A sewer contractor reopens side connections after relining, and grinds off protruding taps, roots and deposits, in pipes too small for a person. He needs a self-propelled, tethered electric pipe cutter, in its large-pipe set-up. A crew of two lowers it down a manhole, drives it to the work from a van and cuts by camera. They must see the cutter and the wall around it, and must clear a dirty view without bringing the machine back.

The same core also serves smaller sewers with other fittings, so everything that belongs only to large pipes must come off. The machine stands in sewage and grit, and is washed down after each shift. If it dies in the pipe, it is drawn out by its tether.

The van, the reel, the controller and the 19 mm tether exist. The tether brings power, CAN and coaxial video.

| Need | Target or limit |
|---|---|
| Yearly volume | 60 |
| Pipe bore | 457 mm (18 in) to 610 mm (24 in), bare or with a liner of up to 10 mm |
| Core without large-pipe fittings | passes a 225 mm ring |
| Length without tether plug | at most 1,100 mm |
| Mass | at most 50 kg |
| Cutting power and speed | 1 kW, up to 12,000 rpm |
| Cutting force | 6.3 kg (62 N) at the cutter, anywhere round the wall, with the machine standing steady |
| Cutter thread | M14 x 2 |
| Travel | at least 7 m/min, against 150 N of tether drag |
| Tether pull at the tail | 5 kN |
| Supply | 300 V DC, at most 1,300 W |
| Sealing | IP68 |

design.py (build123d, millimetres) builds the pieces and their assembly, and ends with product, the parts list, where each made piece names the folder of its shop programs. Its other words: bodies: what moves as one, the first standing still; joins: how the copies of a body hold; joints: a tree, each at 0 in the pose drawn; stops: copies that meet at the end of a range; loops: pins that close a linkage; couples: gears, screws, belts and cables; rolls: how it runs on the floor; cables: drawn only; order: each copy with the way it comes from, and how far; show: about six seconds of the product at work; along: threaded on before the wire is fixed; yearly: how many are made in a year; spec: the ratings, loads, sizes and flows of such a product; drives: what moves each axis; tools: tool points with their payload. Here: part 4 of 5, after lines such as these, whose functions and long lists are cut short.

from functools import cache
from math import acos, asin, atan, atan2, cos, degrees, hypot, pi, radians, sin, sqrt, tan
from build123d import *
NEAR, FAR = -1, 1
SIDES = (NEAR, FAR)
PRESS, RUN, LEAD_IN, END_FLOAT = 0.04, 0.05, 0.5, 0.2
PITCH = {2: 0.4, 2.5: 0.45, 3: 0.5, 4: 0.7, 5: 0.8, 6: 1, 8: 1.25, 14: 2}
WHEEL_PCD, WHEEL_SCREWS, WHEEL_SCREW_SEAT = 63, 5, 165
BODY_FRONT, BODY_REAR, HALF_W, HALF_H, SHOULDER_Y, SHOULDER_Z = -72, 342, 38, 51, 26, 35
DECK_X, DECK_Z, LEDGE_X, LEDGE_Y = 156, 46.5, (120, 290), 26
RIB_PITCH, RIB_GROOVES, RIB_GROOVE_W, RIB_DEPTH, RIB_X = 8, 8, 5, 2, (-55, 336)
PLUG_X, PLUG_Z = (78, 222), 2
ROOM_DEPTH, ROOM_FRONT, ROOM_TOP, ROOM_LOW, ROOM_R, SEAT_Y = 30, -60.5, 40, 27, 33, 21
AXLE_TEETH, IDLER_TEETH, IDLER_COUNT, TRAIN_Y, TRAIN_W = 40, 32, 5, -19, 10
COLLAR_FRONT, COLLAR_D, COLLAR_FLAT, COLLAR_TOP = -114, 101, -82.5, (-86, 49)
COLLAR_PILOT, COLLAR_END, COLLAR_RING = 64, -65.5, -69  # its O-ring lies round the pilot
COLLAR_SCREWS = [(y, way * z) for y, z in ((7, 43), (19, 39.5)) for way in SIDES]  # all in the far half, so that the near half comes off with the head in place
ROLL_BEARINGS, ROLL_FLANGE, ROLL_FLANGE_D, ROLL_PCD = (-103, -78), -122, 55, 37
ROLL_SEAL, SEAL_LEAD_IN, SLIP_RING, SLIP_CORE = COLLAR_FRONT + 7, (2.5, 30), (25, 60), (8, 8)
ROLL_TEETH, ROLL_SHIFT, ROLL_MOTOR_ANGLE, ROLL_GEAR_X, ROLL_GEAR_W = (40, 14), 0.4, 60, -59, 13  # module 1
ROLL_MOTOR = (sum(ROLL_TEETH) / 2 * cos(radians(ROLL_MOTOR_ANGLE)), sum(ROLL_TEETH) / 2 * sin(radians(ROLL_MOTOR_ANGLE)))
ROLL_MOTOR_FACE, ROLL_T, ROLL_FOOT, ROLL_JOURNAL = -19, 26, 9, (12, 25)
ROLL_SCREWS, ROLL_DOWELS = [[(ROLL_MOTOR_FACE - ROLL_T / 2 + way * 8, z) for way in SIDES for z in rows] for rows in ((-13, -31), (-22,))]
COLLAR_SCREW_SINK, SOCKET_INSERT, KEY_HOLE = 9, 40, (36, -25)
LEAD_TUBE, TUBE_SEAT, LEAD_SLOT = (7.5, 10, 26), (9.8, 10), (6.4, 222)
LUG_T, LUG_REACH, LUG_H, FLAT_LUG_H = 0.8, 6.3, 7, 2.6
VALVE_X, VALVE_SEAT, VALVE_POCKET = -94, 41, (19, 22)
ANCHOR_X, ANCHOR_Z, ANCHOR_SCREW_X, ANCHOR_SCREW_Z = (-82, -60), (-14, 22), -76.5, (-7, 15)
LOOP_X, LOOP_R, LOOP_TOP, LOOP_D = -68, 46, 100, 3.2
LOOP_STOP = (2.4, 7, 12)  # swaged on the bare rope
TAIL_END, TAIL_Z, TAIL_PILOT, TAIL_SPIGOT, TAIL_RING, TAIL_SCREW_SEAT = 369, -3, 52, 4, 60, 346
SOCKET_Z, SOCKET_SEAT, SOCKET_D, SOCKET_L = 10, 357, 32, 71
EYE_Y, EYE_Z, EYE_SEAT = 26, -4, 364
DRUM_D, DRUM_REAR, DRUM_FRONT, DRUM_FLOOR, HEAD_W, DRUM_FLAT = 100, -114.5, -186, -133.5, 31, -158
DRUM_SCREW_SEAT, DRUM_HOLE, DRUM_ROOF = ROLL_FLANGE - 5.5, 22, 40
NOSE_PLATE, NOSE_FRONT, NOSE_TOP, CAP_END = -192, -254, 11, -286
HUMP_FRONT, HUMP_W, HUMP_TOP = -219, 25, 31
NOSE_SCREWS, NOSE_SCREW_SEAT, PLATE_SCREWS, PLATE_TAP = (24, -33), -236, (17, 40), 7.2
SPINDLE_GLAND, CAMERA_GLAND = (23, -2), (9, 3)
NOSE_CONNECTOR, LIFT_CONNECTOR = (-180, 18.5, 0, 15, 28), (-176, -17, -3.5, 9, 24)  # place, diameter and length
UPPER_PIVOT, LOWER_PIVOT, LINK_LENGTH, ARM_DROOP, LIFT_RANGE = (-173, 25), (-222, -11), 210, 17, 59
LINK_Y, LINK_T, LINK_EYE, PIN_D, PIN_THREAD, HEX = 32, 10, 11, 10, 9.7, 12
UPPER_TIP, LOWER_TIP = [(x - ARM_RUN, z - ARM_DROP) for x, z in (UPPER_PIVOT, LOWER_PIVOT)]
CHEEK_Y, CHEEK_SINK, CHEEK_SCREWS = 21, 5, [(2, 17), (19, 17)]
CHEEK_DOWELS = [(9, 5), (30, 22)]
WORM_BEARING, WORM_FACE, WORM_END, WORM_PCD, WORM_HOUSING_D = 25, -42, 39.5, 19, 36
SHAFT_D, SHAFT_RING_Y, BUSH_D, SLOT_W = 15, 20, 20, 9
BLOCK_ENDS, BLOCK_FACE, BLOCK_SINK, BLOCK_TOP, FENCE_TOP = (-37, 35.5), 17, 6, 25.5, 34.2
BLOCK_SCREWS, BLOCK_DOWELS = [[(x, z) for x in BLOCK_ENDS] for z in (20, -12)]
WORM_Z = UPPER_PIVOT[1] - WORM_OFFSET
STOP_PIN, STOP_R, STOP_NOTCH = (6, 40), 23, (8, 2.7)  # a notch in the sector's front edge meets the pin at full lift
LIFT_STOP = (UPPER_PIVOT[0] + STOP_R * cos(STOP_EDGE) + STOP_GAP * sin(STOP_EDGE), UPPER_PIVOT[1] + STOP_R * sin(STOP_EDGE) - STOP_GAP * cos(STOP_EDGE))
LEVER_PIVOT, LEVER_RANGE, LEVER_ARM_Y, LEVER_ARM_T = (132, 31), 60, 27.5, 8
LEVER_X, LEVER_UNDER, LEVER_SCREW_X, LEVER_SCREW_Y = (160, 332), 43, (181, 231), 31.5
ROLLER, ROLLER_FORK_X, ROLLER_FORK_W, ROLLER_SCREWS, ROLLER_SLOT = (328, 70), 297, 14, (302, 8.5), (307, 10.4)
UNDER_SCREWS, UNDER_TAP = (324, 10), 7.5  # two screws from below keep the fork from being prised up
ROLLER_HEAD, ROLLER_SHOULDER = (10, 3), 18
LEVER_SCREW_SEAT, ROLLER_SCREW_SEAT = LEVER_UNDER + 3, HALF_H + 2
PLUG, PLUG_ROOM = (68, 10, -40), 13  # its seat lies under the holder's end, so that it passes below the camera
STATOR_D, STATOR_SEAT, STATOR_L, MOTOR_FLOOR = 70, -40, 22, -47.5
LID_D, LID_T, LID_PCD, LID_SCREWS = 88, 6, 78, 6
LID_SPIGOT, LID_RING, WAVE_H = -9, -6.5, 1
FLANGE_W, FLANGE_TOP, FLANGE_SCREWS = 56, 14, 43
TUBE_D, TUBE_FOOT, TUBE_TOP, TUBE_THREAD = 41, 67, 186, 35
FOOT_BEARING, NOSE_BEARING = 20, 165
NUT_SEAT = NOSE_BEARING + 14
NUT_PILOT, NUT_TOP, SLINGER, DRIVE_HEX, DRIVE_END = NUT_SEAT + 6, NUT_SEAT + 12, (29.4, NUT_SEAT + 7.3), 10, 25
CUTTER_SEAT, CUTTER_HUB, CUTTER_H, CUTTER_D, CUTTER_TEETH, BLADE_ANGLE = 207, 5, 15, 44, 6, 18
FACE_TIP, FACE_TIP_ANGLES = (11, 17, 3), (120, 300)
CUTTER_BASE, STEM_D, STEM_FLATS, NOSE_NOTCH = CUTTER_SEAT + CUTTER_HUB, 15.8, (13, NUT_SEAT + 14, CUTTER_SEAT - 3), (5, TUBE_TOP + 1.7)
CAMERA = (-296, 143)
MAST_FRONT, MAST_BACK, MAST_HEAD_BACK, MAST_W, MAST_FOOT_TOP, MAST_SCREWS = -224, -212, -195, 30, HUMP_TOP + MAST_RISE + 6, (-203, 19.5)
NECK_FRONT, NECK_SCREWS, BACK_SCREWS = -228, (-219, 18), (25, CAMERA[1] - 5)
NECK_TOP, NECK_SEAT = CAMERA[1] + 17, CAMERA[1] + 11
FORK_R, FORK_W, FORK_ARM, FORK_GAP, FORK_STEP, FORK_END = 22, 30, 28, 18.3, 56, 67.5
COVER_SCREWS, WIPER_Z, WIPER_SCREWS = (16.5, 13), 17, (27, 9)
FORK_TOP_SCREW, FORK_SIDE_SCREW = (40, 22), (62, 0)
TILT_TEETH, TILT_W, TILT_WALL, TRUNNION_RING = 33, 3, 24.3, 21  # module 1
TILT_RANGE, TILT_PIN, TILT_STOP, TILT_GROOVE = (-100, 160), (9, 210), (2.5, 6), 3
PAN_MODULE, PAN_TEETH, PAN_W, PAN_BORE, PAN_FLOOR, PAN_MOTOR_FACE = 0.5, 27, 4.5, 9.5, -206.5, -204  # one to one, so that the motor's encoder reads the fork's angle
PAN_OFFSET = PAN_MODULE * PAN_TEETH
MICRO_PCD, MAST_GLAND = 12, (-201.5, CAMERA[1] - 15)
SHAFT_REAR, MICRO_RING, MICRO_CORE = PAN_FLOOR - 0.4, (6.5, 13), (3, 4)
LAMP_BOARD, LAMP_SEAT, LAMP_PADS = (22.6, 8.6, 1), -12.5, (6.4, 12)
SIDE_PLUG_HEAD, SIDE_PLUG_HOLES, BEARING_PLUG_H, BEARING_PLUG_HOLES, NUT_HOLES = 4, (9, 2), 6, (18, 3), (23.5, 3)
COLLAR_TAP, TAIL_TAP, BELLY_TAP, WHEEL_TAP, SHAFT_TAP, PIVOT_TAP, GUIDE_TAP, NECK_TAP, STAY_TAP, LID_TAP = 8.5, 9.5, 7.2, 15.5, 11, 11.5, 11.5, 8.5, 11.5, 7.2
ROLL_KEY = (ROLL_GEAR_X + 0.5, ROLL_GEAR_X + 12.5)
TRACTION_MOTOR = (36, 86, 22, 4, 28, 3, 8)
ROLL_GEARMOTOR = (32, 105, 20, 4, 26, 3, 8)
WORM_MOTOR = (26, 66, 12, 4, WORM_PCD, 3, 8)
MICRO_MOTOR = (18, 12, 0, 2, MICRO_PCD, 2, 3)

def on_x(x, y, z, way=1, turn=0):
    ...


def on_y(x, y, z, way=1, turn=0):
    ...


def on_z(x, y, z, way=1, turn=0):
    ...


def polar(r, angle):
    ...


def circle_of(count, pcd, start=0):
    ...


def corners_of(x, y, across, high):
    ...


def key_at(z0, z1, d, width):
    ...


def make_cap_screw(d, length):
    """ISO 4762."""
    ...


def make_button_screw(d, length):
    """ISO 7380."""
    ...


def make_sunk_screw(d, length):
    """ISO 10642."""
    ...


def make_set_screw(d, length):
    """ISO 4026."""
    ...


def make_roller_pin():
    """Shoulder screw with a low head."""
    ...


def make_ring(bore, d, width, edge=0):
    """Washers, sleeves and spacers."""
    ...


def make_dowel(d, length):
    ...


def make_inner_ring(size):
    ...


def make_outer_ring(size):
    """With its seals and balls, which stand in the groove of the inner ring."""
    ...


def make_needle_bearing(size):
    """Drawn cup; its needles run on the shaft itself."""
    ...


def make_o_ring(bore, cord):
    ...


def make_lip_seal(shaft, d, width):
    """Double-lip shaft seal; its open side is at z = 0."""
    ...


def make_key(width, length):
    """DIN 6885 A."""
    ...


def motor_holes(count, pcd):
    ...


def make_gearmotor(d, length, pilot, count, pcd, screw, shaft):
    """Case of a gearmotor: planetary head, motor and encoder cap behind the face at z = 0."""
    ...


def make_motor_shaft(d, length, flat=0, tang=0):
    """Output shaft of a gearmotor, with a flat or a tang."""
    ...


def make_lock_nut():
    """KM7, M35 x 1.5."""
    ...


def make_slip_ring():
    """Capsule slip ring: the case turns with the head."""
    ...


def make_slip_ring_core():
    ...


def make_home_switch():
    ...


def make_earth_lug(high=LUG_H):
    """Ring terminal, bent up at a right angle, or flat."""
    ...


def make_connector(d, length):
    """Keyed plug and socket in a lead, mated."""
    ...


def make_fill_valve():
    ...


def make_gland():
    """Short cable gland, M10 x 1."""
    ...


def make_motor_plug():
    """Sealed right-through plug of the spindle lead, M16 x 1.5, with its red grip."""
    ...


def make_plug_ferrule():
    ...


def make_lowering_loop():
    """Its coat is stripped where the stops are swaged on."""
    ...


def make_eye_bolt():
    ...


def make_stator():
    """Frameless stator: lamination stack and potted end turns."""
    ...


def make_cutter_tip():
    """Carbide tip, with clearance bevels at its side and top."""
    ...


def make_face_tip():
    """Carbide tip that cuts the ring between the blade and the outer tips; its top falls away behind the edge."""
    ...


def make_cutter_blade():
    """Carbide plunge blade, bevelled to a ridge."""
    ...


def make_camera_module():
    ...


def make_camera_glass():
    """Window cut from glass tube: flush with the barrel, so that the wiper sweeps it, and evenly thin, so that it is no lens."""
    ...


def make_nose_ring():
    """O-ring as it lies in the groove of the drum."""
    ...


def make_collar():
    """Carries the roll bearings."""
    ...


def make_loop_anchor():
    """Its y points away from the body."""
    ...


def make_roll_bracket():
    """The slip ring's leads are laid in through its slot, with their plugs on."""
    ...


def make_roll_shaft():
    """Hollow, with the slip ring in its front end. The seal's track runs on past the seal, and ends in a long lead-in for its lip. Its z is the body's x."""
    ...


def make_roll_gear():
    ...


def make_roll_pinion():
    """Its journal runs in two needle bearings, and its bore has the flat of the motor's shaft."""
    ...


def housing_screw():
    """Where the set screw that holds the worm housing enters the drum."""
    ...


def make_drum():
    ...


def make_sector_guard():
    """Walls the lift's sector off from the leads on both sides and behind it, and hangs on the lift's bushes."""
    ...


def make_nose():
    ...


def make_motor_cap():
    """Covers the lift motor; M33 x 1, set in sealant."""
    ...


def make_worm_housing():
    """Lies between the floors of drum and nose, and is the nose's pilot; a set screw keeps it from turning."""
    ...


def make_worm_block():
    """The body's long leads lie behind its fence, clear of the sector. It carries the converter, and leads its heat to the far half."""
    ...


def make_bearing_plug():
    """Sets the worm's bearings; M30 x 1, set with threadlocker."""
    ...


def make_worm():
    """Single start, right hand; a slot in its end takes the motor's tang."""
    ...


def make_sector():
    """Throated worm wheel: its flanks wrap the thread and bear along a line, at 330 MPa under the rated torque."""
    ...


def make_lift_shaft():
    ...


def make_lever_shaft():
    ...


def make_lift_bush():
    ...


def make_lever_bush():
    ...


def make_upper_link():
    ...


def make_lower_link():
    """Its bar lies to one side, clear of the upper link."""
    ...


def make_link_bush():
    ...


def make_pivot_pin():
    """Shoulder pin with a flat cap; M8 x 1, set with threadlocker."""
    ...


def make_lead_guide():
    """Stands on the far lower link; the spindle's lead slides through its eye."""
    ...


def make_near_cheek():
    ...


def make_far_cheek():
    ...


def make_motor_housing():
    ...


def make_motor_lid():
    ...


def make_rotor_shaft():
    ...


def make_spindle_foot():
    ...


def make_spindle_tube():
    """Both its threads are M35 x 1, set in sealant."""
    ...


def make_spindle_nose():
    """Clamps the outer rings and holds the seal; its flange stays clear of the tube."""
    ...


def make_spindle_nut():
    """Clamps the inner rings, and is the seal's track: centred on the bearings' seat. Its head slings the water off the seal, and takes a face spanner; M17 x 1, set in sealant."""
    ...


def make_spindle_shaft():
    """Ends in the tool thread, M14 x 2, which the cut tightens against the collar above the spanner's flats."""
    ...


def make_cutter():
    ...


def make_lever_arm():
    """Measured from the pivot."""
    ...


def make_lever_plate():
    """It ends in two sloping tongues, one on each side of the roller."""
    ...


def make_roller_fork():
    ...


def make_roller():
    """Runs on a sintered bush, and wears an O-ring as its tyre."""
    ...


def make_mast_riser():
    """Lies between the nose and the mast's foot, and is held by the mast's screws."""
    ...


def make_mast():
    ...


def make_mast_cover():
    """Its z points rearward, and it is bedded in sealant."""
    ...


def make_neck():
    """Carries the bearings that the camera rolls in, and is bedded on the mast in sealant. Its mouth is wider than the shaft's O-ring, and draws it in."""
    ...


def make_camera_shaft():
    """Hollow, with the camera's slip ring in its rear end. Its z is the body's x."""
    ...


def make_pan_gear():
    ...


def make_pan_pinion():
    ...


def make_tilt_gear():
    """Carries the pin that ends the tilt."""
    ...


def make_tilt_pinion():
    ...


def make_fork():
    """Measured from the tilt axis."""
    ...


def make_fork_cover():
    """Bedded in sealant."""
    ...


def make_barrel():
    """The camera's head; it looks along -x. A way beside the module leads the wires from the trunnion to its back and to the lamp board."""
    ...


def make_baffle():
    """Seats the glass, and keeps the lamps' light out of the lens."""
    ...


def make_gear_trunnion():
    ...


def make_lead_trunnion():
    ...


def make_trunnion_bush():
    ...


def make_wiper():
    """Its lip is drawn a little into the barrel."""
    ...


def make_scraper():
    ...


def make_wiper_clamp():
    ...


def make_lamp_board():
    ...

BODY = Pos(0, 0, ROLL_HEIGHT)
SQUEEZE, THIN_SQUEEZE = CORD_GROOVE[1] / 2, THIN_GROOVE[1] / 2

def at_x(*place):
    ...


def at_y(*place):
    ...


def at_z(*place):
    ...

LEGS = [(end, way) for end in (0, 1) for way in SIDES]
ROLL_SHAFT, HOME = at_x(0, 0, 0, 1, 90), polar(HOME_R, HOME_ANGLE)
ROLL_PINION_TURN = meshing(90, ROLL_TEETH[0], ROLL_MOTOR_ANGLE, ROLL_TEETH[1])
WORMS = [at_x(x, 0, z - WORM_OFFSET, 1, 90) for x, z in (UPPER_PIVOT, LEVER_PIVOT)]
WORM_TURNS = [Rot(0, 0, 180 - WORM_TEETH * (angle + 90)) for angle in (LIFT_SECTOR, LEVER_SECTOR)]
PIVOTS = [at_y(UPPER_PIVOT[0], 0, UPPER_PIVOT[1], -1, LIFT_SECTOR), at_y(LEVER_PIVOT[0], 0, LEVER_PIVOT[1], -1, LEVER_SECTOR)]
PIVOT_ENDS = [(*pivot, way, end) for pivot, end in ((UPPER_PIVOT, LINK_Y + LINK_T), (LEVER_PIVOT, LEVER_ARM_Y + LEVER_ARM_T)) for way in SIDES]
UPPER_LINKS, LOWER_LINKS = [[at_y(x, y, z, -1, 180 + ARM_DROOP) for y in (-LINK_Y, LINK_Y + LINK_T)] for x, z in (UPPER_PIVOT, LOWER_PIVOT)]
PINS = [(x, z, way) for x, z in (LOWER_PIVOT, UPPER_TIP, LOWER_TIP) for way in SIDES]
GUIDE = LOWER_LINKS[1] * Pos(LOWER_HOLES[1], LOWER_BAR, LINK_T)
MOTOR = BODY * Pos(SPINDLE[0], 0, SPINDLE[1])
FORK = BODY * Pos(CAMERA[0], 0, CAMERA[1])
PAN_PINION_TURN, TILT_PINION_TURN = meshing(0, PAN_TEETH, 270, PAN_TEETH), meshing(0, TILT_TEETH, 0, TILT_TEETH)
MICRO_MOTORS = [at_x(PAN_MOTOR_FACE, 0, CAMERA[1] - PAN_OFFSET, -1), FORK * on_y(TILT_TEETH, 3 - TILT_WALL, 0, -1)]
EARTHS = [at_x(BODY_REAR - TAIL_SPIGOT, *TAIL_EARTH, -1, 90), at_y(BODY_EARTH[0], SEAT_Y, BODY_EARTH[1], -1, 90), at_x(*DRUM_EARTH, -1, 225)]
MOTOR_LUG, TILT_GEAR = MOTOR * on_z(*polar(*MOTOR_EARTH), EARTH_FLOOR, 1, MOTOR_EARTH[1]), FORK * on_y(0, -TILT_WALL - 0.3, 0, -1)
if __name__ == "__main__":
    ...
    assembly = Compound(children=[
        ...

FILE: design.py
        *[place * Pos(0, 0, LUG_T) * make_cap_screw(4, 6) for place in EARTHS],  # Earth screw
        *[at_x(EYE_SEAT, way * EYE_Y, EYE_Z, 1, 90) * make_eye_bolt() for way in SIDES],  # Eye bolt
        BODY * make_collar(),  # Collar-1
        at_x(COLLAR_RING, 0, 0) * make_o_ring(COLLAR_PILOT - 3.5, 2),  # Collar O-ring-1
        *[at_x(COLLAR_FRONT + COLLAR_SCREW_SINK, y, z, -1) * make_cap_screw(5, 40) for y, z in COLLAR_SCREWS],  # Collar screw
        at_y(VALVE_X, -VALVE_SEAT, 0, -1) * make_fill_valve(),  # Fill valve-1
        at_z(0, -HALF_W, sum(ANCHOR_Z), -1) * make_loop_anchor(),  # Loop anchor-1
        at_z(0, HALF_W, 0) * make_loop_anchor(),  # Loop anchor-2
        *[at_y(ANCHOR_SCREW_X, way * (HALF_W + 6), z, way) * make_cap_screw(4, 12) for way in SIDES for z in ANCHOR_SCREW_Z],  # Anchor screw
        at_z(LOOP_X, 0, 0) * make_lowering_loop(),  # Lowering loop-1
        *[at_z(LOOP_X, way * LOOP_R, ANCHOR_Z[0], -1) * make_ring(*LOOP_STOP) for way in SIDES],  # Stop sleeve
        *[at_x(x, 0, 0) * make_inner_ring("6907") for x in ROLL_BEARINGS],  # Roll bearing inner
        *[at_x(x, 0, 0) * make_outer_ring("6907") for x in ROLL_BEARINGS],  # Roll bearing outer
        at_x(ROLL_SEAL, 0, 0, -1) * make_lip_seal(ROLL_FLANGE_D, 68, 7),  # Roll seal-1
        ROLL_SHAFT * make_roll_shaft(),  # Roll shaft-1
        at_x(ROLL_FLANGE + 3.8, 0, 0) * make_o_ring(51.4, 2),  # Flange O-ring-1
        at_x(ROLL_BEARINGS[1] + 10, 0, 0) * make_lock_nut(),  # Lock nut-1
        ROLL_SHAFT * key_at(*ROLL_KEY, 25, 5) * make_key(5, 12),  # Roll key-1
        ROLL_SHAFT * Pos(0, 0, ROLL_GEAR_X) * make_roll_gear(),  # Roll gear-1
        at_x(ROLL_GEAR_X + ROLL_GEAR_W - 2, *HOME) * make_dowel(3, 2),  # Home magnet-1
        at_x(ROLL_MOTOR_FACE, *HOME) * make_home_switch(),  # Home switch-1
        BODY * make_roll_bracket(),  # Roll bracket-1
        *[at_y(x, ROLL_FOOT, z, -1) * make_cap_screw(5, 20) for x, z in ROLL_SCREWS],  # Roll bracket screw
        *[at_x(ROLL_MOTOR_FACE - back, *ROLL_MOTOR) * make_needle_bearing("HK1210") for back in (ROLL_T - LEAD_IN, ROLL_T / 2)],  # Roll needle bearing
        *[at_x(ROLL_MOTOR_FACE - ROLL_T, ROLL_MOTOR[0] + y, ROLL_MOTOR[1] + z, -1) * make_sunk_screw(3, 30) for y, z in motor_holes(*ROLL_GEARMOTOR[3:5])],  # Roll motor screw
        at_x(ROLL_MOTOR_FACE, *ROLL_MOTOR, -1) * make_gearmotor(*ROLL_GEARMOTOR),  # Roll motor-1
        at_x(ROLL_MOTOR_FACE, *ROLL_MOTOR, -1, ROLL_PINION_TURN) * make_motor_shaft(8, 21.5, flat=19.5),  # Roll motor shaft-1
        at_x(ROLL_GEAR_X + ROLL_GEAR_W - 0.5, *ROLL_MOTOR, -1, ROLL_PINION_TURN) * make_roll_pinion(),  # Roll pinion-1
        at_x(ROLL_MOTOR_FACE - ROLL_T + TUBE_SEAT[1], 0, 0, -1) * make_ring(*LEAD_TUBE),  # Lead tube-1
        at_x(ROLL_FLANGE, 0, 0) * make_slip_ring(),  # Slip ring-1
        at_x(ROLL_FLANGE, 0, 0) * make_slip_ring_core(),  # Slip ring core-1
        *[at_x(ROLL_FLANGE - 6, y, z) * make_dowel(5, 12) for y, z in circle_of(2, ROLL_PCD, 45)],  # Drum dowel
        BODY * make_drum(),  # Drum-1
        *[at_x(DRUM_SCREW_SEAT, y, z, -1) * make_cap_screw(6, 12) for y, z in circle_of(4, ROLL_PCD)],  # Drum screw
        BODY * make_sector_guard(),  # Sector guard-1
        at_x(DRUM_FRONT + THIN_SQUEEZE, 0, 0) * make_nose_ring(),  # Nose O-ring-1
        BODY * make_nose(),  # Nose-1
        *[at_x(NOSE_SCREW_SEAT, way * NOSE_SCREWS[0], NOSE_SCREWS[1], -1) * make_cap_screw(5, 60) for way in SIDES],  # Nose screw
        *[at_x(NOSE_PLATE, way * PLATE_SCREWS[0], PLATE_SCREWS[1], -1) * make_sunk_screw(4, 12) for way in SIDES],  # Nose plate screw
        at_x(NOSE_FRONT, 0, WORM_Z, -1) * make_motor_cap(),  # Motor cap-1
        *[at_x(NOSE_FRONT, *place, -1) * make_gland() for place in (SPINDLE_GLAND, CAMERA_GLAND)],  # Gland
        at_y(MAST_GLAND[0], MAST_W, MAST_GLAND[1]) * make_gland(),  # Gland-3
        WORMS[0] * make_worm_housing(),  # Worm housing-1
        BODY * housing_screw() * Pos(0, 0, -1) * make_set_screw(6, 8),  # Housing screw-1
        at_y(LIFT_STOP[0], 0.5 - HUMP_W, LIFT_STOP[1]) * make_dowel(*STOP_PIN),  # Lift stop-1
        at_x(*NOSE_CONNECTOR[:3]) * make_connector(*NOSE_CONNECTOR[3:]),  # Nose connector-1
        at_x(*LIFT_CONNECTOR[:3]) * make_connector(*LIFT_CONNECTOR[3:]),  # Lift connector-1
        WORMS[1] * make_worm_block(),  # Worm block-1
        *[WORMS[1] * on_y(z, BLOCK_FACE - BLOCK_SINK, x) * make_cap_screw(5, 40) for x, z in BLOCK_SCREWS],  # Block screw
        *[place * turn * make_worm() for place, turn in zip(WORMS, WORM_TURNS)],  # Worm
        *[place * on_z(0, 0, way * WORM_BEARING, way) * make_inner_ring("7001") for place in WORMS for way in SIDES],  # Worm bearing inner
        *[place * on_z(0, 0, way * WORM_BEARING, way) * make_outer_ring("7001") for place in WORMS for way in SIDES],  # Worm bearing outer
        *[place * Pos(0, 0, WORM_BEARING + 8) * make_bearing_plug() for place in WORMS],  # Bearing plug
        *[place * Pos(0, 0, WORM_FACE) * make_gearmotor(*WORM_MOTOR) for place in WORMS],  # Worm motor
        *[place * turn * Pos(0, 0, WORM_FACE) * make_motor_shaft(8, 11, tang=4) for place, turn in zip(WORMS, WORM_TURNS)],  # Worm motor shaft
        *[place * Pos(x, y, WORM_FACE + 5) * make_cap_screw(3, 8) for place in WORMS for x, y in motor_holes(4, WORM_PCD)],  # Worm motor screw
        *[place * make_sector() for place in PIVOTS],  # Sector
        *[place * Pos(0, 0, way * SHAFT_RING_Y) * make_o_ring(12.3, 1.5) for place in PIVOTS for way in SIDES],  # Pivot O-ring
        PIVOTS[0] * make_lift_shaft(),  # Lift shaft-1
        PIVOTS[1] * make_lever_shaft(),  # Lever shaft-1
        *[at_y(UPPER_PIVOT[0], way * HEAD_W, UPPER_PIVOT[1], way) * make_lift_bush() for way in SIDES],  # Lift bush
        *[at_y(LEVER_PIVOT[0], way * LEDGE_Y, LEVER_PIVOT[1], way) * make_lever_bush() for way in SIDES],  # Lever bush
        *[at_y(x, way * end, z, way) * make_ring(6.4, 18, 1.6) for x, z, way, end in PIVOT_ENDS],  # Pivot washer
        *[at_y(x, way * (end + 1.6), z, way) * make_button_screw(6, 10) for x, z, way, end in PIVOT_ENDS],  # Pivot screw
        *[place * make_upper_link() for place in UPPER_LINKS],  # Upper link
        *[place * make_lower_link() for place in LOWER_LINKS],  # Lower link
        *[at_y(x, way * LINK_Y, z, -way) * make_link_bush() for x, z, way in PINS],  # Link bush
        *[at_y(x, way * HEAD_W, z, way) * make_pivot_pin() for x, z, way in PINS],  # Pivot pin
        GUIDE * make_lead_guide(),  # Lead guide-1
        GUIDE * on_z(0, 0, -LINK_T, -1) * make_button_screw(4, 20),  # Guide screw-1
        at_z(LOWER_TIP[0], 0, LOWER_TIP[1]) * make_near_cheek(),  # Near cheek-1
        at_z(LOWER_TIP[0], 0, LOWER_TIP[1]) * make_far_cheek(),  # Far cheek-1
        *[at_y(LOWER_TIP[0] + x, way * (HEAD_W - CHEEK_SINK), LOWER_TIP[1] + z, way) * make_cap_screw(5, 12) for way in SIDES for x, z in CHEEK_SCREWS],  # Cheek screw
        *[at_y(LOWER_TIP[0] + x, way * (CHEEK_Y - 5), LOWER_TIP[1] + z, way) * make_dowel(4, 10) for way in SIDES for x, z in CHEEK_DOWELS],  # Cheek dowel
        MOTOR * make_motor_housing(),  # Motor housing-1
        MOTOR * on_x(*PLUG) * make_motor_plug(),  # Motor plug-1
        MOTOR * on_x(*PLUG) * make_plug_ferrule(),  # Plug ferrule-1
        MOTOR_LUG * make_earth_lug(FLAT_LUG_H),  # Motor earth lug-1
        MOTOR_LUG * Pos(0, 0, LUG_T) * make_button_screw(4, 6),  # Motor earth screw-1
        MOTOR * Pos(0, 0, STATOR_SEAT) * make_stator(),  # Stator-1
        MOTOR * Pos(0, 0, STATOR_SEAT - 1) * make_ring(17, 42, STATOR_L + 2),  # Rotor-1
        MOTOR * make_rotor_shaft(),  # Rotor shaft-1
        MOTOR * Pos(0, 0, MOTOR_FLOOR - 8) * make_inner_ring("6000"),  # Lower motor bearing inner-1
        MOTOR * Pos(0, 0, MOTOR_FLOOR - 8) * make_outer_ring("6000"),  # Lower motor bearing outer-1
        MOTOR * Pos(0, 0, MOTOR_FLOOR - 8 - WAVE_H) * make_ring(21, 25.7, WAVE_H),  # Wave washer-1
        MOTOR * make_inner_ring("6001"),  # Upper motor bearing inner-1
        MOTOR * make_outer_ring("6001"),  # Upper motor bearing outer-1
        MOTOR * make_motor_lid(),  # Motor lid-1
        MOTOR * Pos(0, 0, LID_RING) * make_o_ring(67.3, 1.5),  # Lid O-ring-1
        MOTOR * Pos(0, 0, LID_T + 2.5) * make_o_ring(33.4, 1.5),  # Foot O-ring-1
        *[MOTOR * Pos(x, y, LID_T) * make_button_screw(4, 12) for x, y in circle_of(LID_SCREWS, LID_PCD)],  # Lid screw
        MOTOR * make_spindle_foot(),  # Spindle foot-1
        *[MOTOR * Pos(x, y, FLANGE_TOP) * make_cap_screw(5, 16) for x, y in corners_of(0, 0, FLANGE_SCREWS, FLANGE_SCREWS)],  # Foot screw
        MOTOR * make_spindle_tube(),  # Spindle tube-1
        MOTOR * make_spindle_shaft(),  # Spindle shaft-1
        *[MOTOR * Pos(0, 0, z) * make_inner_ring("6903") for z in (FOOT_BEARING, NOSE_BEARING, NOSE_BEARING + 7)],  # Spindle bearing inner
        *[MOTOR * Pos(0, 0, z) * make_outer_ring("6903") for z in (FOOT_BEARING, NOSE_BEARING, NOSE_BEARING + 7)],  # Spindle bearing outer
        MOTOR * make_spindle_nut(),  # Spindle nut-1
        MOTOR * make_spindle_nose(),  # Spindle nose-1
        MOTOR * on_z(0, 0, NUT_SEAT + 7, -1) * make_lip_seal(22, 30, 4),  # Spindle seal-1
        MOTOR * Pos(0, 0, CUTTER_BASE) * make_cutter(),  # Cutter-1
        *[MOTOR * on_z(0, 0, CUTTER_BASE, 1, 360 * k / CUTTER_TEETH) * make_cutter_tip() for k in range(CUTTER_TEETH)],  # Cutter tip
        *[MOTOR * on_z(0, 0, CUTTER_BASE, 1, angle) * make_face_tip() for angle in FACE_TIP_ANGLES],  # Face tip
        MOTOR * on_z(0, 0, CUTTER_BASE + CUTTER_H - 2, 1, BLADE_ANGLE) * make_cutter_blade(),  # Cutter blade-1
        *[at_y(LEVER_PIVOT[0], y, LEVER_PIVOT[1], -1) * make_lever_arm() for y in (-LEVER_ARM_Y, LEVER_ARM_Y + LEVER_ARM_T)],  # Lever arm
        BODY * make_lever_plate(),  # Lever plate-1
        *[at_z(x, way * LEVER_SCREW_Y, LEVER_SCREW_SEAT) * make_cap_screw(4, 12) for x in LEVER_SCREW_X for way in SIDES],  # Lever screw
        BODY * make_roller_fork(),  # Roller fork-1
        *[at_z(ROLLER_SCREWS[0], way * ROLLER_SCREWS[1], ROLLER_SCREW_SEAT) * make_cap_screw(4, 6) for way in SIDES],  # Roller fork screw
        *[at_z(UNDER_SCREWS[0], way * UNDER_SCREWS[1], DECK_Z + 0.5, -1) * make_sunk_screw(4, 10) for way in SIDES],  # Roller cheek screw
        at_y(ROLLER[0], ROLLER_HEAD[1] - ROLLER_FORK_W, ROLLER[1], -1) * make_roller_pin(),  # Roller pin-1
        at_y(ROLLER[0], -5, ROLLER[1]) * make_ring(6.05, 10 + PRESS, 10, 0.3),  # Roller bush-1
        at_y(ROLLER[0], 0, ROLLER[1]) * make_roller(),  # Roller-1
        at_y(ROLLER[0], 0, ROLLER[1]) * make_o_ring(25, 4),  # Roller tyre-1
        BODY * make_mast_riser(),  # Mast riser-1
        BODY * make_mast(),  # Mast-1
        *[at_z(MAST_SCREWS[0], way * MAST_SCREWS[1], MAST_FOOT_TOP) * make_button_screw(5, 30) for way in SIDES],  # Mast screw
        at_x(MAST_HEAD_BACK, 0, CAMERA[1]) * make_mast_cover(),  # Mast cover-1
        *[at_x(MAST_HEAD_BACK + 2, way * BACK_SCREWS[0], BACK_SCREWS[1]) * make_cap_screw(3, 25) for way in SIDES],  # Mast cover screw
        BODY * make_neck(),  # Neck-1
        *[at_z(NECK_SCREWS[0], way * NECK_SCREWS[1], NECK_SEAT) * make_cap_screw(4, 40) for way in SIDES],  # Neck screw
        at_x(0, 0, CAMERA[1]) * make_camera_shaft(),  # Camera shaft-1
        at_x(SHAFT_REAR, 0, CAMERA[1], -1) * make_dowel(*MICRO_RING),  # Camera slip ring-1
        at_x(SHAFT_REAR, 0, CAMERA[1]) * make_dowel(*MICRO_CORE),  # Camera slip ring core-1
        at_x(NECK_FRONT + 2.5, 0, CAMERA[1]) * make_o_ring(11.4, 1.5),  # Neck O-ring-1
        *[at_x(MAST_BACK - back, 0, CAMERA[1]) * make_inner_ring("6801") for back in (10, 5)],  # Neck bearing inner
        *[at_x(MAST_BACK - back, 0, CAMERA[1]) * make_outer_ring("6801") for back in (10, 5)],  # Neck bearing outer
        at_x(MAST_BACK + PAN_W + 0.5, 0, CAMERA[1], -1) * make_pan_gear(),  # Camera roll gear-1
        at_x(MAST_BACK + 0.5, 0, CAMERA[1] - PAN_OFFSET, 1, PAN_PINION_TURN) * make_pan_pinion(),  # Camera roll pinion-1
        *[place * make_gearmotor(*MICRO_MOTOR) for place in MICRO_MOTORS],  # Camera motor
        *[place * Rot(0, 0, turn) * make_motor_shaft(3, 6.5, flat=4) for place, turn in zip(MICRO_MOTORS, (-PAN_PINION_TURN, TILT_PINION_TURN))],  # Camera motor shaft
        *[place * Pos(x, y, wall) * make_sunk_screw(2, 5) for place, wall in zip(MICRO_MOTORS, (PAN_MOTOR_FACE - PAN_FLOOR, 3)) for x, y in motor_holes(2, MICRO_PCD)],  # Camera motor screw
        FORK * make_fork(),  # Fork-1
        *[FORK * on_y(0, way * FORK_ARM, 0, way) * make_fork_cover() for way in SIDES],  # Fork cover
        *[FORK * on_y(COVER_SCREWS[0], way * FORK_W, up * COVER_SCREWS[1], way) * make_sunk_screw(2, 8) for way in SIDES for up in SIDES],  # Fork cover screw
        FORK * on_y(FORK_SIDE_SCREW[0], -FORK_W, FORK_SIDE_SCREW[1], -1) * make_cap_screw(3, 4),  # Blanking screw-1
        FORK * Pos(*FORK_TOP_SCREW, FORK_R) * make_cap_screw(3, 4),  # Blanking screw-2
        FORK * make_barrel(),  # Camera barrel-1
        FORK * on_y(0, 0, 0, NEAR) * make_gear_trunnion(),  # Gear trunnion-1
        FORK * on_y(0, 0, 0, FAR) * make_lead_trunnion(),  # Lead trunnion-1
        FORK * on_y(0, TILT_WALL - 12.5, 0) * make_ring(2.5, 4.1, 12),  # Trunnion sleeve-1
        *[FORK * on_y(0, way * (FORK_GAP - 0.2), 0, way) * make_trunnion_bush() for way in SIDES],  # Trunnion bush
        *[FORK * on_y(0, way * TRUNNION_RING, 0) * make_o_ring(6.3, 1) for way in SIDES],  # Trunnion O-ring
        TILT_GEAR * make_tilt_gear(),  # Tilt gear-1
        TILT_GEAR * Pos(*polar(*TILT_PIN), TILT_W - TILT_STOP[1]) * make_dowel(*TILT_STOP),  # Tilt stop-1

        FORK * on_y(TILT_TEETH, -TILT_WALL - 0.3, 0, -1, TILT_PINION_TURN) * make_tilt_pinion(),  # Tilt pinion-1
        FORK * on_x(0, 0, 0, -1) * make_camera_module(),  # Camera module-1
        FORK * on_x(LAMP_SEAT, 0, 0, -1) * make_lamp_board(),  # Lamp board-1
        FORK * make_baffle(),  # Baffle-1
        FORK * make_camera_glass(),  # Camera glass-1
        FORK * Pos(0, 0, WIPER_Z) * make_wiper(),  # Wiper-1
        FORK * Pos(0, 0, WIPER_Z + 1.5) * make_scraper(),  # Scraper-1
        FORK * Pos(0, 0, WIPER_Z + 2) * make_wiper_clamp(),  # Wiper clamp-1
        *[FORK * Pos(WIPER_SCREWS[0], way * WIPER_SCREWS[1], WIPER_Z + 6) * make_button_screw(2.5, 10) for way in SIDES],  # Wiper screw
    ])


# The product

UP, DOWN, AHEAD, ASTERN, LEFT, RIGHT = [0, 0, 1], [0, 0, -1], [-1, 0, 0], [1, 0, 0], [0, NEAR, 0], [0, FAR, 0]
BRASS, BRONZE, ALUMINIUM, STAINLESS, GEAR_STEEL = "brass C360", "phosphor bronze", "aluminium 6061-T6", "stainless steel 303", "case-hardening steel 16MnCr5"
HARD_STAINLESS = "stainless steel 420"


def point(x, y, z, place=BODY):
    return [round(value, 3) for value in (place * Pos(x, y, z)).position]


def copies(name, *numbers):
    return [f"{name}-{number}" for number in numbers]


def run_of(name, count, batch=1):
    """The copies of a piece in its first, second ... batch."""
    return copies(name, *range(count * (batch - 1) + 1, count * batch + 1))


def rings(name, *numbers):
    return copies(f"{name} bearing inner", *numbers) + copies(f"{name} bearing outer", *numbers)


def thread(male, d, pitch, place, z0, z1):
    return {"male": male, "d": d, "pitch": pitch, "from": point(0, 0, z0, place), "to": point(0, 0, z1, place)}


def made(material, finish, *names):
    return {name: {"folder": name.lower().replace(" ", "_"), "material": material, "finish": finish} for name in names}


def standard(size, *names):
    return {name: {"bought": size} for name in names}


def screws(size, *names):
    return {name: {"bought": size, "material": "stainless steel 304", "finish": "stainless steel"} for name in names}


def bearing(size, *names):
    return standard(f"BEARING {size}", *[f"{name} bearing {ring}" for name in names for ring in ("inner", "outer")])


def bought(what, material, finish, grams, *threads):
    return {"bought": what, "material": material, "finish": finish, "grams": grams, **({"threads": list(threads)} if threads else {})}


def special_bearing(what, grams, *names):
    return {f"{name} bearing {ring}": bought(what, "steel", "steel", weight) for name in names for ring, weight in zip(("inner", "outer"), grams)}


def gearmotor(name, what, motor, grams, shaft_grams):
    count, pcd, screw = motor[3:6]
    holes = [thread(False, screw, PITCH[screw], Pos(x, y), 0, -1.8 * screw) for x, y in motor_holes(count, pcd)]
    return {name: bought(what, "steel", "blackened steel", grams, *holes), f"{name} shaft": bought(what, "steel", "steel", shaft_grams)}


def lip_seal(sizes, grams):
    return bought(f"double-lip shaft seal {sizes}, NBR", "rubber NBR", "black rubber", grams)


def key(width, length):
    return bought(f"parallel key DIN 6885 A {width} x {width} x {length}", "steel C45", "steel", round(width * width * length * 0.0072, 1))


HERE = Pos()
pieces = {
    **made(BRASS, "brass", "Far half", "Near half", "Collar", "Tail", "Side plug", "Motor cap", "Worm housing"),
    **made(BRASS, "brass", "Camera roll gear", "Camera roll pinion", "Tilt gear", "Tilt pinion"),
    **made(BRONZE, "bronze", "Sector", "Lift bush", "Lever bush", "Link bush", "Trunnion bush"),
    **made(GEAR_STEEL, "steel", "Axle gear", "Idler", "Input gear", "Extension idler", "Output gear", "Roll gear", "Roll pinion", "Worm"),
    **made(STAINLESS, "stainless steel", "Idler pin", "Extension pin", "Drum", "Nose", "Bearing plug"),
    **made(STAINLESS, "stainless steel", "Upper link", "Lower link", "Near cheek", "Far cheek", "Loop anchor", "Tether socket"),
    **made(STAINLESS, "stainless steel", "Spindle nose", "Lever plate", "Roller fork", "Roller"),
    **made(STAINLESS, "stainless steel", "Camera shaft", "Camera barrel", "Gear trunnion", "Lead trunnion", "Wiper clamp"),
    **made(HARD_STAINLESS, "stainless steel", "Lift shaft", "Lever shaft", "Lever arm", "Pivot pin", "Spindle nut"),
    **made(HARD_STAINLESS, "stainless steel", "Front axle", "Rear axle", "Wheel shaft", "Roll shaft", "Rotor shaft", "Spindle shaft"),
    **made("aluminium 5052-H32", "aluminium", "Gear guard"),
    **made("PA12", "black plastic", "Baffle", "Sector guard"),
    **made("stainless steel 304", "stainless steel", "Scraper"),
    **made("stainless steel 304", "blackened steel", "Tail plate"),
    **made(ALUMINIUM, "aluminium", "Travel bracket", "Pinion yoke", "Roll bracket", "Worm block"),
    **made(ALUMINIUM, "#a9b3bb anodised aluminium", "Extension case", "Extension lid", "Cross plate", "Stay", "Mast riser", "Mast", "Mast cover", "Fork cover"),
    **made(ALUMINIUM, "#1c1c1e anodised aluminium", "Tie bar", "Motor housing", "Motor lid", "Spindle foot", "Spindle tube", "Neck", "Fork"),
    **made(ALUMINIUM, "#7a1228 anodised aluminium", "Hub"),
    **made("alloy steel 42CrMo4", "#e01820 paint", "Cutter"),
    **made("acetal (POM)", "black plastic", "Lead guide"),
    **made("aluminium 7075-T6", "aluminium", "Wheel adapter"),
    **made("rubber NR", "black rubber", "Tyre"),
    **made("rubber NBR", "black rubber", "Wiper"),
    **made("FR4", "green plastic", "Control board", "Inverter board", "Lamp board"),
    # Screws and the roll shaft's nut are set with medium threadlocker, but for the earth screws, whose lugs are serrated; threads that pass a wall are set in sealant
    **screws("ISO4762 M3x4", "Blanking screw"),
    **screws("ISO4762 M3x8", "Worm motor screw"),
    **screws("ISO4762 M3x12", "Converter screw"),
    **screws("ISO4762 M3x25", "Mast cover screw"),
    **screws("ISO4762 M4x6", "Roller fork screw", "Earth screw"),
    **screws("ISO4762 M4x12", "Belly screw", "Anchor screw", "Lever screw"),
    **screws("ISO4762 M4x16", "Stay screw"),
    **screws("ISO4762 M4x20", "Extension screw"),
    **screws("ISO4762 M4x25", "Cross screw", "Yoke screw"),
    **screws("ISO4762 M4x30", "Seam screw"),
    **screws("ISO4762 M4x40", "Neck screw"),
    **screws("ISO4762 M4x45", "Travel bracket screw"),
    **screws("ISO4762 M5x12", "Tail screw", "Cheek screw"),
    **screws("ISO4762 M5x16", "Foot screw"),
    **screws("ISO4762 M5x20", "Roll bracket screw"),
    **screws("ISO4762 M5x40", "Collar screw", "Block screw"),
    **screws("ISO4762 M5x60", "Wheel screw", "Nose screw"),
    **screws("ISO4762 M6x12", "Drum screw"),
    **screws("ISO4762 M6x16", "Adapter screw"),
    **screws("ISO4762 M6x20", "Tie screw"),
    **screws("ISO7380 M2.5x5", "Tail plate screw"),
    **screws("ISO7380 M2.5x10", "Wiper screw"),
    **screws("ISO7380 M3x6", "Board screw", "Guard screw"),
    **screws("ISO7380 M4x6", "Motor earth screw"),
    **screws("ISO7380 M4x12", "Lid screw"),
    **screws("ISO7380 M4x20", "Guide screw"),
    **screws("ISO7380 M5x30", "Mast screw"),
    **screws("ISO7380 M6x10", "Pivot screw"),
    **screws("ISO10642 M2x5", "Camera motor screw"),
    **screws("ISO10642 M2x8", "Fork cover screw"),
    **screws("ISO10642 M3x16", "Travel motor screw"),
    **screws("ISO10642 M3x30", "Roll motor screw"),
    **screws("ISO10642 M4x10", "Roller cheek screw"),
    **screws("ISO10642 M4x12", "Nose plate screw"),
    **screws("ISO4026 M6x8", "Housing screw"),
    **screws("ISO2338 2.5x6", "Tilt stop"),
    **screws("ISO2338 3x10", "Yoke dowel"),
    **screws("ISO2338 4x10", "Cheek dowel", "Extension dowel"),
    **screws("ISO2338 4x12", "Seam dowel"),
    **screws("ISO2338 5x12", "Drive dowel", "Drum dowel"),
    **screws("ISO2338 6x40", "Lift stop"),
    **standard("MAGNET 3x2", "Home magnet"),
    **standard("ORING 6x1", "Trunnion O-ring"),
    **standard("ORING 11x1.5", "Neck O-ring"),
    **standard("ORING 12x1.5", "Pivot O-ring"),
    **standard("ORING 25x4", "Roller tyre"),
    **standard("ORING 33x1.5", "Foot O-ring"),
    **standard("ORING 46x2", "Boss O-ring"),
    **standard("ORING 51x2", "Flange O-ring"),
    **standard("ORING 58x2", "Tail O-ring"),
    **standard("ORING 60x2", "Collar O-ring"),
    **standard("ORING 67x1.5", "Lid O-ring"),
    **bearing("6000", "Lower motor"),
    **bearing("6001", "Upper motor"),
    **bearing("6002", "Axle", "Tail"),
    **bearing("6801", "Neck", "Pinion"),
    **bearing("6903", "Spindle"),
    **special_bearing("ball bearing 6904-2RS, 20 x 37 x 9", (13, 24), "Wheel"),
    **special_bearing("ball bearing 6907, 35 x 55 x 10", (28, 48), "Roll"),
    **special_bearing("ball bearing 6001-2RS C3, 12 x 28 x 8", (6, 15), "Idler", "Extension"),
    **special_bearing("ball bearing 6805-2RS C3, 25 x 37 x 7", (8, 13), "Input"),
    **special_bearing("angular contact ball bearing 7001 AC-2RS, 12 x 28 x 8", (6, 15), "Worm"),
    **gearmotor("Travel motor", "brushless planetary gear motor 24 V 60 W, 100:1, 8 N m, with commutation and Hall feedback", TRACTION_MOTOR, 470, 10),
    **gearmotor("Roll motor", "planetary gear motor 24 V 30 W, 492:1, 12 N m, with encoder and holding brake", ROLL_GEARMOTOR, 440, 10),
    **gearmotor("Worm motor", "planetary gear motor 24 V 15 W, 231:1, 3.5 N m, with encoder", WORM_MOTOR, 185, 5),
    **gearmotor("Camera motor", "flat gear motor 5 V 0.5 W, 600:1, with slip clutch and absolute encoder on its output shaft", MICRO_MOTOR, 13, 0.6),
    "Roll needle bearing": bought("drawn cup needle bearing HK1210, 12 x 16 x 10", "steel", "steel", 4.6),
    "Travel needle bearing": bought("drawn cup needle bearing HK0808, 8 x 12 x 8", "steel", "steel", 2.7),
    "Wave washer": bought("bearing preload wave washer 21 x 25.7, 2.5 free, 60 N as fitted", "spring steel", "steel", 0.5),
    "Stator": bought("frameless brushless motor 300 V 1000 W, 70 mm, with Hall sensors and thermistor", "steel", "copper", 470),
    "Rotor": bought("frameless brushless motor 300 V 1000 W, 70 mm, with Hall sensors and thermistor", "steel", "steel", 200),
    "Slip ring": bought("capsule slip ring 25 x 60, 4 x 10 A (15 A peak) 400 V and 20 x 2 A", "aluminium", "black plastic", 60),
    "Slip ring core": bought("capsule slip ring 25 x 60, 4 x 10 A (15 A peak) 400 V and 20 x 2 A", "aluminium", "aluminium", 8),
    "Camera slip ring": bought("capsule slip ring 6.5 mm, 8 x 1 A", "aluminium", "black plastic", 1.2),
    "Camera slip ring core": bought("capsule slip ring 6.5 mm, 8 x 1 A", "aluminium", "aluminium", 0.1),
    "Lead tube": bought("soft polyurethane tube 10 x 7.5", "TPU", "black rubber", 1.1),
    "Earth lug": bought("serrated ring terminal M4, right-angled", "copper", "stainless steel", 0.8),
    **{name: bought("serrated ring terminal M4, flat", "copper", "stainless steel", 0.6) for name in ("Drum earth lug", "Motor earth lug")},
    "Nose connector": bought("keyed inline connector pair 15 mm, 4 x 10 A (15 A peak) 400 V and 15 x 2 A", "PBT-GF30", "black plastic", 11),
    "Lift connector": bought("keyed inline connector pair 9 mm, 6 x 2 A", "PBT-GF30", "black plastic", 3),
    "Bevel gear": bought("carburised bevel gear, module 1.5, 36 teeth", "steel", "blackened steel", 105),
    "Bevel pinion": bought("carburised bevel gear, module 1.5, 18 teeth, with ground hub and nose", "steel", "blackened steel", 27),
    "Converter": bought("DC-DC converter brick, 300 V to 24 V, 200 W", "aluminium", "black plastic", 45),
    "Thermal pad": bought("insulating gap pad 2.3 mm, 6 W/mK, 4 kV", "silicone", "light blue rubber", 20),
    "Home switch": bought("Hall switch 5 V, M5 x 0.5", "stainless steel", "stainless steel", 5, thread(True, 5, 0.5, HERE, 0, -ROLL_T)),
    "Lock nut": bought("bearing lock nut KM7, M35 x 1.5", "steel", "steel", 53, thread(False, 35, 1.5, HERE, 0, 8)),
    "Fill valve": bought("tank valve M8 x 1", "stainless steel", "stainless steel", 6, thread(True, 8, 1, HERE, 0, -6)),
    "Gland": bought("cable gland M10 x 1, IP68", "brass", "black plastic", 7, thread(True, 10, 1, HERE, 0, -5)),
    "Motor plug": bought("sealed motor plug 400 V 10 A (15 A peak), 10 pins, M16 x 1.5", "aluminium", "#8c1428 anodised aluminium", 30, thread(True, 16, 1.5, HERE, 0, -8)),
    "Plug ferrule": bought("sealed motor plug 400 V 10 A (15 A peak), 10 pins, M16 x 1.5", "stainless steel", "stainless steel", 7),
    "Socket insert": bought("keyed connector insert 400 V 10 A, 7 pins and leading earth", "PBT-GF30", "black plastic", 14),
    "Rear camera": bought("sealed camera 5 V 1 W with lamps, M12 x 1", "stainless steel", "blackened steel", 16, thread(True, 12, 1, HERE, 0, -10)),
    "Camera module": bought("colour camera module 5 V 0.8 W, 15 mm", "aluminium", "black plastic", 7),
    "Camera glass": bought("curved window 23 mm, from borosilicate tube 40 x 1.6", "glass", "clear", 1.6),
    "Eye bolt": bought("small eye bolt M8, eye 11", "stainless steel", "stainless steel", 18, thread(True, 8, 1.25, HERE, 0, -11)),  # for lowering, not for the tether's pull
    "Lowering loop": {**bought("wire rope 7 x 7, 2.4 mm, coated to 3.2 mm, 3.8 kN", "stainless steel", "#e8d820 plastic", 8), "flexible": True},
    "Roller pin": bought("shoulder screw 6 x 18, M5, low head", "stainless steel", "stainless steel", 6.5, thread(True, 5, PITCH[5], HERE, -ROLLER_SHOULDER, ROLLER_HEAD[1] - 2 * ROLLER_FORK_W)),
    "Roller bush": bought("sintered bronze bush ISO 2795, 6 x 10 x 10", "bronze", "bronze", 3.4),
    "Trunnion sleeve": bought("silicone sleeve 2.5 x 4", "silicone", "black rubber", 0.1),
    "Stop sleeve": bought("swaged stop for bare 2.4 mm rope, 2 kN", "stainless steel", "stainless steel", 3.2),
    "Cutter tip": {"bought": "carbide tip 6 x 16 x 2.5, K20", "finish": "#e01820 paint"},
    "Face tip": {"bought": "carbide tip 6 x 4 x 3, K20", "finish": "#e01820 paint"},
    "Cutter blade": {"bought": "carbide drill blade 24 x 6.5 x 4, K20", "finish": "#e01820 paint"},
    "Upper cord": bought("O-ring cord 2 mm, NBR", "rubber NBR", "black rubber", 1.6),
    "Lower cord": bought("O-ring cord 2 mm, NBR", "rubber NBR", "black rubber", 1.6),
    "Extension O-ring": bought("O-ring 147 x 1.5, NBR", "rubber NBR", "black rubber", 1),
    "Nose O-ring": bought("O-ring 74 x 1.5, NBR", "rubber NBR", "black rubber", 0.5),
    "Axle seal": lip_seal("15 x 26 x 7", 4),
    "Wheel seal": lip_seal("20 x 30 x 5", 4),
    "Roll seal": lip_seal("55 x 68 x 7", 14),
    "Spindle seal": bought("double-lip shaft seal 22 x 30 x 4, FKM", "rubber FKM", "black rubber", 2),
    "Axle gear key": key(5, 20),
    "Input key": key(5, 18),
    "Roll key": key(5, 12),
    "Bevel key": key(5, 16),
    "Adapter key": key(5, 20),
    "Output key": key(6, 12),
    "Adapter washer": bought("large washer 6.4 x 24 x 2", "stainless steel", "stainless steel", 6.6),
    "Pivot washer": bought("large washer ISO 7093, 6.4 x 18 x 1.6", "stainless steel", "stainless steel", 2.8),
}

THREADS = {
    "Side plug": [thread(True, 12, 1, HERE, -1.6, -5.5)],
    "Near half": [thread(False, 12, 1, on_y(x, 0, PLUG_Z, -1), HALF_W - RIB_DEPTH, ROOM_DEPTH) for x in PLUG_X],
    "Tether socket": [thread(True, 20, 1.5, HERE, -3, -14)],
    "Tail": [thread(False, 20, 1.5, on_x(0, 0, SOCKET_Z), SOCKET_SEAT, BODY_REAR - TAIL_SPIGOT)],
    "Motor cap": [thread(True, 33, 1, HERE, -2, -8)],
    "Nose": [thread(False, 33, 1, on_x(NOSE_FRONT, 0, WORM_Z), 0, 10)] + [thread(False, 8, 1, on_y(LOWER_PIVOT[0], 0, LOWER_PIVOT[1], way), HEAD_W, HEAD_W - PIVOT_TAP) for way in SIDES],
    "Pivot pin": [thread(True, 8, 1, HERE, -1.5, -PIN_THREAD)],
    **{name: [thread(False, 8, 1, on_y(x - LOWER_TIP[0], 0, z - LOWER_TIP[1], way), HEAD_W, CHEEK_Y) for x, z in (UPPER_TIP, LOWER_TIP)] for name, way in (("Near cheek", NEAR), ("Far cheek", FAR))},
    "Bearing plug": [thread(True, 30, 1, HERE, 2, BEARING_PLUG_H)],
    "Worm housing": [thread(False, 30, 1, HERE, WORM_END, WORM_BEARING + 9.5)],
    "Worm block": [thread(False, 30, 1, HERE, WORM_END + 2, WORM_BEARING + 9.5)],
    "Spindle foot": [thread(True, TUBE_THREAD, 1, HERE, TUBE_FOOT + 2, TUBE_FOOT + 10)],
    "Spindle tube": [thread(False, TUBE_THREAD, 1, HERE, TUBE_FOOT, TUBE_FOOT + 11), thread(False, TUBE_THREAD, 1, HERE, TUBE_TOP, TUBE_TOP - 6.5)],
    "Spindle nose": [thread(True, TUBE_THREAD, 1, HERE, NUT_SEAT + 1, TUBE_TOP - 1.4)],
    "Spindle nut": [thread(False, 17, 1, HERE, NUT_PILOT, NUT_TOP)],
    "Spindle shaft": [thread(True, 17, 1, HERE, NUT_PILOT + 1, NUT_TOP), thread(True, 14, PITCH[14], HERE, CUTTER_SEAT + 3, CUTTER_SEAT + 17)],
    "Cutter": [thread(False, 14, PITCH[14], HERE, -CUTTER_HUB, CUTTER_H - 2)],
}
for name, threads in THREADS.items():
    pieces[name]["threads"] = threads

AXLE_NAMES, LEG_NAMES = ("front axle", "rear axle"), ("front near", "front far", "rear near", "rear far")
TRUNNIONS = ["Gear trunnion-1", "Lead trunnion-1"]
bodies = {
    "body": ["Far half-1"],
    **{name: [f"{name.capitalize()}-1", f"Axle gear key-{k}", f"Axle gear-{k}", *[copy for piece in ("Axle bearing inner", "Input key", "Input gear", "Input bearing inner") for copy in run_of(piece, 2, k)]] for k, name in enumerate(AXLE_NAMES, 1)},
    "travel motor": ["Travel motor shaft-1", "Bevel pinion-1", "Pinion bearing inner-1"],
    **{f"idler {k}": [f"Idler-{k}", f"Idler bearing outer-{k}"] for k in range(1, IDLER_COUNT + 1)},
    **{f"{name} idler": [f"Extension idler-{k}", f"Extension bearing outer-{k}"] for k, name in enumerate(LEG_NAMES, 1)},
    **{f"{name} wheel": [f"{piece}-{k}" for piece in ("Wheel shaft", "Output key", "Output gear", "Tail bearing inner", "Wheel bearing inner", "Adapter key", "Wheel adapter", "Adapter washer", "Adapter screw", "Hub", "Tyre")] + run_of("Wheel screw", WHEEL_SCREWS, k) for k, name in enumerate(LEG_NAMES, 1)},
    "roll motor": ["Roll motor shaft-1", "Roll pinion-1"],
    "head": [
        *[f"{piece}-1" for piece in ("Drum", "Roll shaft", "Flange O-ring", "Lock nut", "Roll key", "Roll gear", "Home magnet", "Slip ring", "Drum earth lug", "Sector guard", "Nose O-ring", "Nose", "Motor cap", "Worm housing", "Housing screw", "Lift stop", "Nose connector", "Lift connector", "Bearing plug", "Worm motor", "Mast riser", "Mast", "Mast cover", "Neck", "Camera motor", "Camera slip ring core")],
        *[copy for piece in ("Roll bearing inner", "Drum dowel", "Nose screw", "Nose plate screw", "Worm bearing outer", "Lift bush", "Pivot pin", "Mast screw", "Mast cover screw", "Neck screw", "Neck bearing outer", "Camera motor screw") for copy in run_of(piece, 2)],
        *run_of("Gland", 3), *run_of("Drum screw", 4), *run_of("Worm motor screw", 4), "Earth screw-3",
    ],
    **{f"{name} worm": [f"Worm-{k}", f"Worm motor shaft-{k}", *run_of("Worm bearing inner", 2, k)] for k, name in enumerate(("lift", "stabiliser"), 1)},
    "upper links": ["Lift shaft-1", "Sector-1", *run_of("Link bush", 2, 2), *[copy for piece in ("Upper link", "Pivot O-ring", "Pivot washer", "Pivot screw") for copy in run_of(piece, 2)]],
    **{f"{name} lower link": [f"Lower link-{k}", *copies("Link bush", k, k + 4)] for k, name in enumerate(("near", "far"), 1)},
    "holder": [
        *[f"{piece}-1" for piece in ("Motor housing", "Near cheek", "Far cheek", "Motor plug", "Plug ferrule", "Motor earth lug", "Motor earth screw", "Stator", "Wave washer", "Lower motor bearing outer", "Upper motor bearing outer", "Motor lid", "Lid O-ring", "Foot O-ring", "Spindle foot", "Spindle tube", "Spindle nose", "Spindle seal")],
        *copies("Pivot pin", 3, 4, 5, 6), *run_of("Cheek screw", 4), *run_of("Cheek dowel", 4), *run_of("Lid screw", LID_SCREWS), *run_of("Foot screw", 4), *run_of("Spindle bearing outer", 3),
    ],
    "spindle": [*[f"{piece}-1" for piece in ("Spindle shaft", "Rotor", "Rotor shaft", "Lower motor bearing inner", "Upper motor bearing inner", "Spindle nut", "Cutter", "Cutter blade")], *run_of("Spindle bearing inner", 3), *run_of("Cutter tip", CUTTER_TEETH), *run_of("Face tip", 2)],
    "stabiliser": ["Lever plate-1", "Lever shaft-1", "Sector-2", "Roller fork-1", "Roller pin-1", *run_of("Lever arm", 2), *run_of("Lever screw", 4), *run_of("Roller fork screw", 2), *run_of("Roller cheek screw", 2), *[copy for piece in ("Pivot O-ring", "Pivot washer", "Pivot screw") for copy in run_of(piece, 2, 2)]],
    "roller": ["Roller-1", "Roller bush-1", "Roller tyre-1"],
    "camera roll motor": ["Camera motor shaft-1", "Camera roll pinion-1"],
    "fork": [
        "Fork-1", "Camera shaft-1", "Camera slip ring-1", "Neck O-ring-1", "Camera roll gear-1", "Camera motor-2", "Wiper-1", "Scraper-1", "Wiper clamp-1", *run_of("Camera motor screw", 2, 2), *run_of("Fork cover screw", 4),
        *[copy for piece in ("Neck bearing inner", "Fork cover", "Blanking screw", "Trunnion bush", "Wiper screw") for copy in run_of(piece, 2)],
    ],
    "camera tilt motor": ["Camera motor shaft-2", "Tilt pinion-1"],
    "camera": ["Camera barrel-1", "Tilt gear-1", "Tilt stop-1", "Camera module-1", "Lamp board-1", "Baffle-1", "Camera glass-1", "Trunnion sleeve-1", *TRUNNIONS, *run_of("Trunnion O-ring", 2)],
}
bodies["far lower link"] += ["Lead guide-1", "Guide screw-1"]
bodies["rear axle"] += ["Bevel key-1", "Bevel gear-1"]

joins = [
    *[[dowel, "Near half-1", "press"] for dowel in run_of("Seam dowel", 2)],
    *[[dowel, "Far half-1", "press"] for dowel in run_of("Drive dowel", 6)],
    *[[dowel, "Roll shaft-1", "press"] for dowel in run_of("Drum dowel", 2)],
    *[[dowel, "Motor housing-1", "press"] for dowel in run_of("Cheek dowel", 4)],
    *[[dowel, f"Extension case-{k}", "press"] for k in range(1, 5) for dowel in run_of("Extension dowel", 2, k)],
    *[[pin, "Near half-1", "press"] for pin in run_of("Idler pin", IDLER_COUNT)],
    *[[f"{a}-{k}", f"{b}-{k}", "press"] for k in range(1, IDLER_COUNT + 1) for a, b in (("Idler bearing inner", "Idler pin"), ("Idler bearing outer", "Idler"))],
    *[[f"{piece}-{k}", "Near half-1" if way == NEAR else "Far half-1", "press"] for k, (_, way) in enumerate(LEGS, 1) for piece in ("Axle bearing outer", "Axle seal")],
    *[[f"{a}-{k}", f"{b}-{k}", "press"] for k in range(1, 5) for a, b in (("Extension pin", "Extension case"), ("Extension bearing inner", "Extension pin"), ("Extension bearing outer", "Extension idler"), ("Input bearing inner", "Input gear"), ("Input bearing outer", "Extension lid"), ("Wheel bearing outer", "Extension lid"), ("Wheel seal", "Extension lid"), ("Tail bearing outer", "Extension case"))],
    *[[f"Tyre-{k}", f"Hub-{k}", "overmould"] for k in range(1, 5)],
    *[[dowel, "Travel bracket-1", "press"] for dowel in run_of("Yoke dowel", 2)],
    ["Pinion bearing inner-1", "Bevel pinion-1", "press"],
    ["Travel needle bearing-1", "Pinion yoke-1", "press"],
    *[[cup, "Roll bracket-1", "press"] for cup in run_of("Roll needle bearing", 2)],
    # The motors' flats drive the pinions; retaining compound only keeps them from creeping along
    ["Bevel pinion-1", "Travel motor shaft-1", "glue"],
    ["Roll pinion-1", "Roll motor shaft-1", "glue"],
    ["Thermal pad-1", "Far half-1", "glue"],  # it clings by its own tack
    ["Socket insert-1", "Tether socket-1", "glue"],
    *[[sleeve, "Lowering loop-1", "crimp"] for sleeve in run_of("Stop sleeve", 2)],
    ["Roll seal-1", "Collar-1", "press"],
    ["Roll gear-1", "Roll shaft-1", "press"],
    ["Home magnet-1", "Roll gear-1", "glue"],
    ["Slip ring-1", "Roll shaft-1", "glue"],
    *[["Lead tube-1", piece, "press"] for piece in ("Roll bracket-1", "Slip ring core-1")],  # the tube holds the core still without forcing its bearings
    ["Lift stop-1", "Nose-1", "press"],  # in sealant
    *[[piece, "Lift shaft-1", "press"] for piece in ("Sector-1", *run_of("Upper link", 2))],
    *[[piece, "Lever shaft-1", "press"] for piece in ("Sector-2", *run_of("Lever arm", 2))],
    *[[bush, "Drum-1", "press"] for bush in run_of("Lift bush", 2)],
    ["Lever bush-1", "Near half-1", "press"],
    ["Lever bush-2", "Far half-1", "press"],
    *[[bush, link, "press"] for bush, link in zip(run_of("Link bush", 6), run_of("Lower link", 2) + run_of("Upper link", 2) + run_of("Lower link", 2))],
    ["Stator-1", "Motor housing-1", "glue"],
    ["Rotor-1", "Rotor shaft-1", "glue"],
    ["Lower motor bearing inner-1", "Rotor shaft-1", "press"],
    ["Upper motor bearing inner-1", "Rotor shaft-1", "press"],
    ["Spindle bearing inner-1", "Spindle shaft-1", "press"],
    ["Spindle seal-1", "Spindle nose-1", "press"],
    *[[tip, "Cutter-1", "solder"] for tip in [*run_of("Cutter tip", CUTTER_TEETH), *run_of("Face tip", 2), "Cutter blade-1"]],  # silver brazed by torch
    ["Roller bush-1", "Roller-1", "press"],
    ["Camera shaft-1", "Fork-1", "press"],
    ["Camera roll gear-1", "Camera shaft-1", "press"],
    ["Camera slip ring-1", "Camera shaft-1", "glue"],
    ["Camera slip ring core-1", "Mast-1", "glue"],  # soft silicone
    ["Camera roll pinion-1", "Camera motor shaft-1", "glue"],
    ["Tilt pinion-1", "Camera motor shaft-2", "glue"],
    ["Tilt gear-1", "Gear trunnion-1", "press"],
    ["Tilt stop-1", "Tilt gear-1", "press"],
    *[[ring, "Neck-1", "press"] for ring in run_of("Neck bearing outer", 2)],
    *[[pin, "Camera barrel-1", "press"] for pin in TRUNNIONS],
    ["Trunnion sleeve-1", "Lead trunnion-1", "press"],
    *[[bush, "Fork-1", "press"] for bush in run_of("Trunnion bush", 2)],
    *[[piece, "Camera barrel-1", "glue"] for piece in ("Camera module-1", "Lamp board-1", "Baffle-1", "Camera glass-1")],  # in silicone, so that the glass can be changed
]


def hinge(name, on, moves, at, axis, **more):
    return {"name": name, "type": "hinge", "on": on, "moves": moves, "at": at, "axis": axis, **more}


def spinner(name, on, place, axis):
    return hinge(name, on, name, point(0, 0, 0, place), axis)


def pivot(place):
    return point(place[0], 0, place[1])
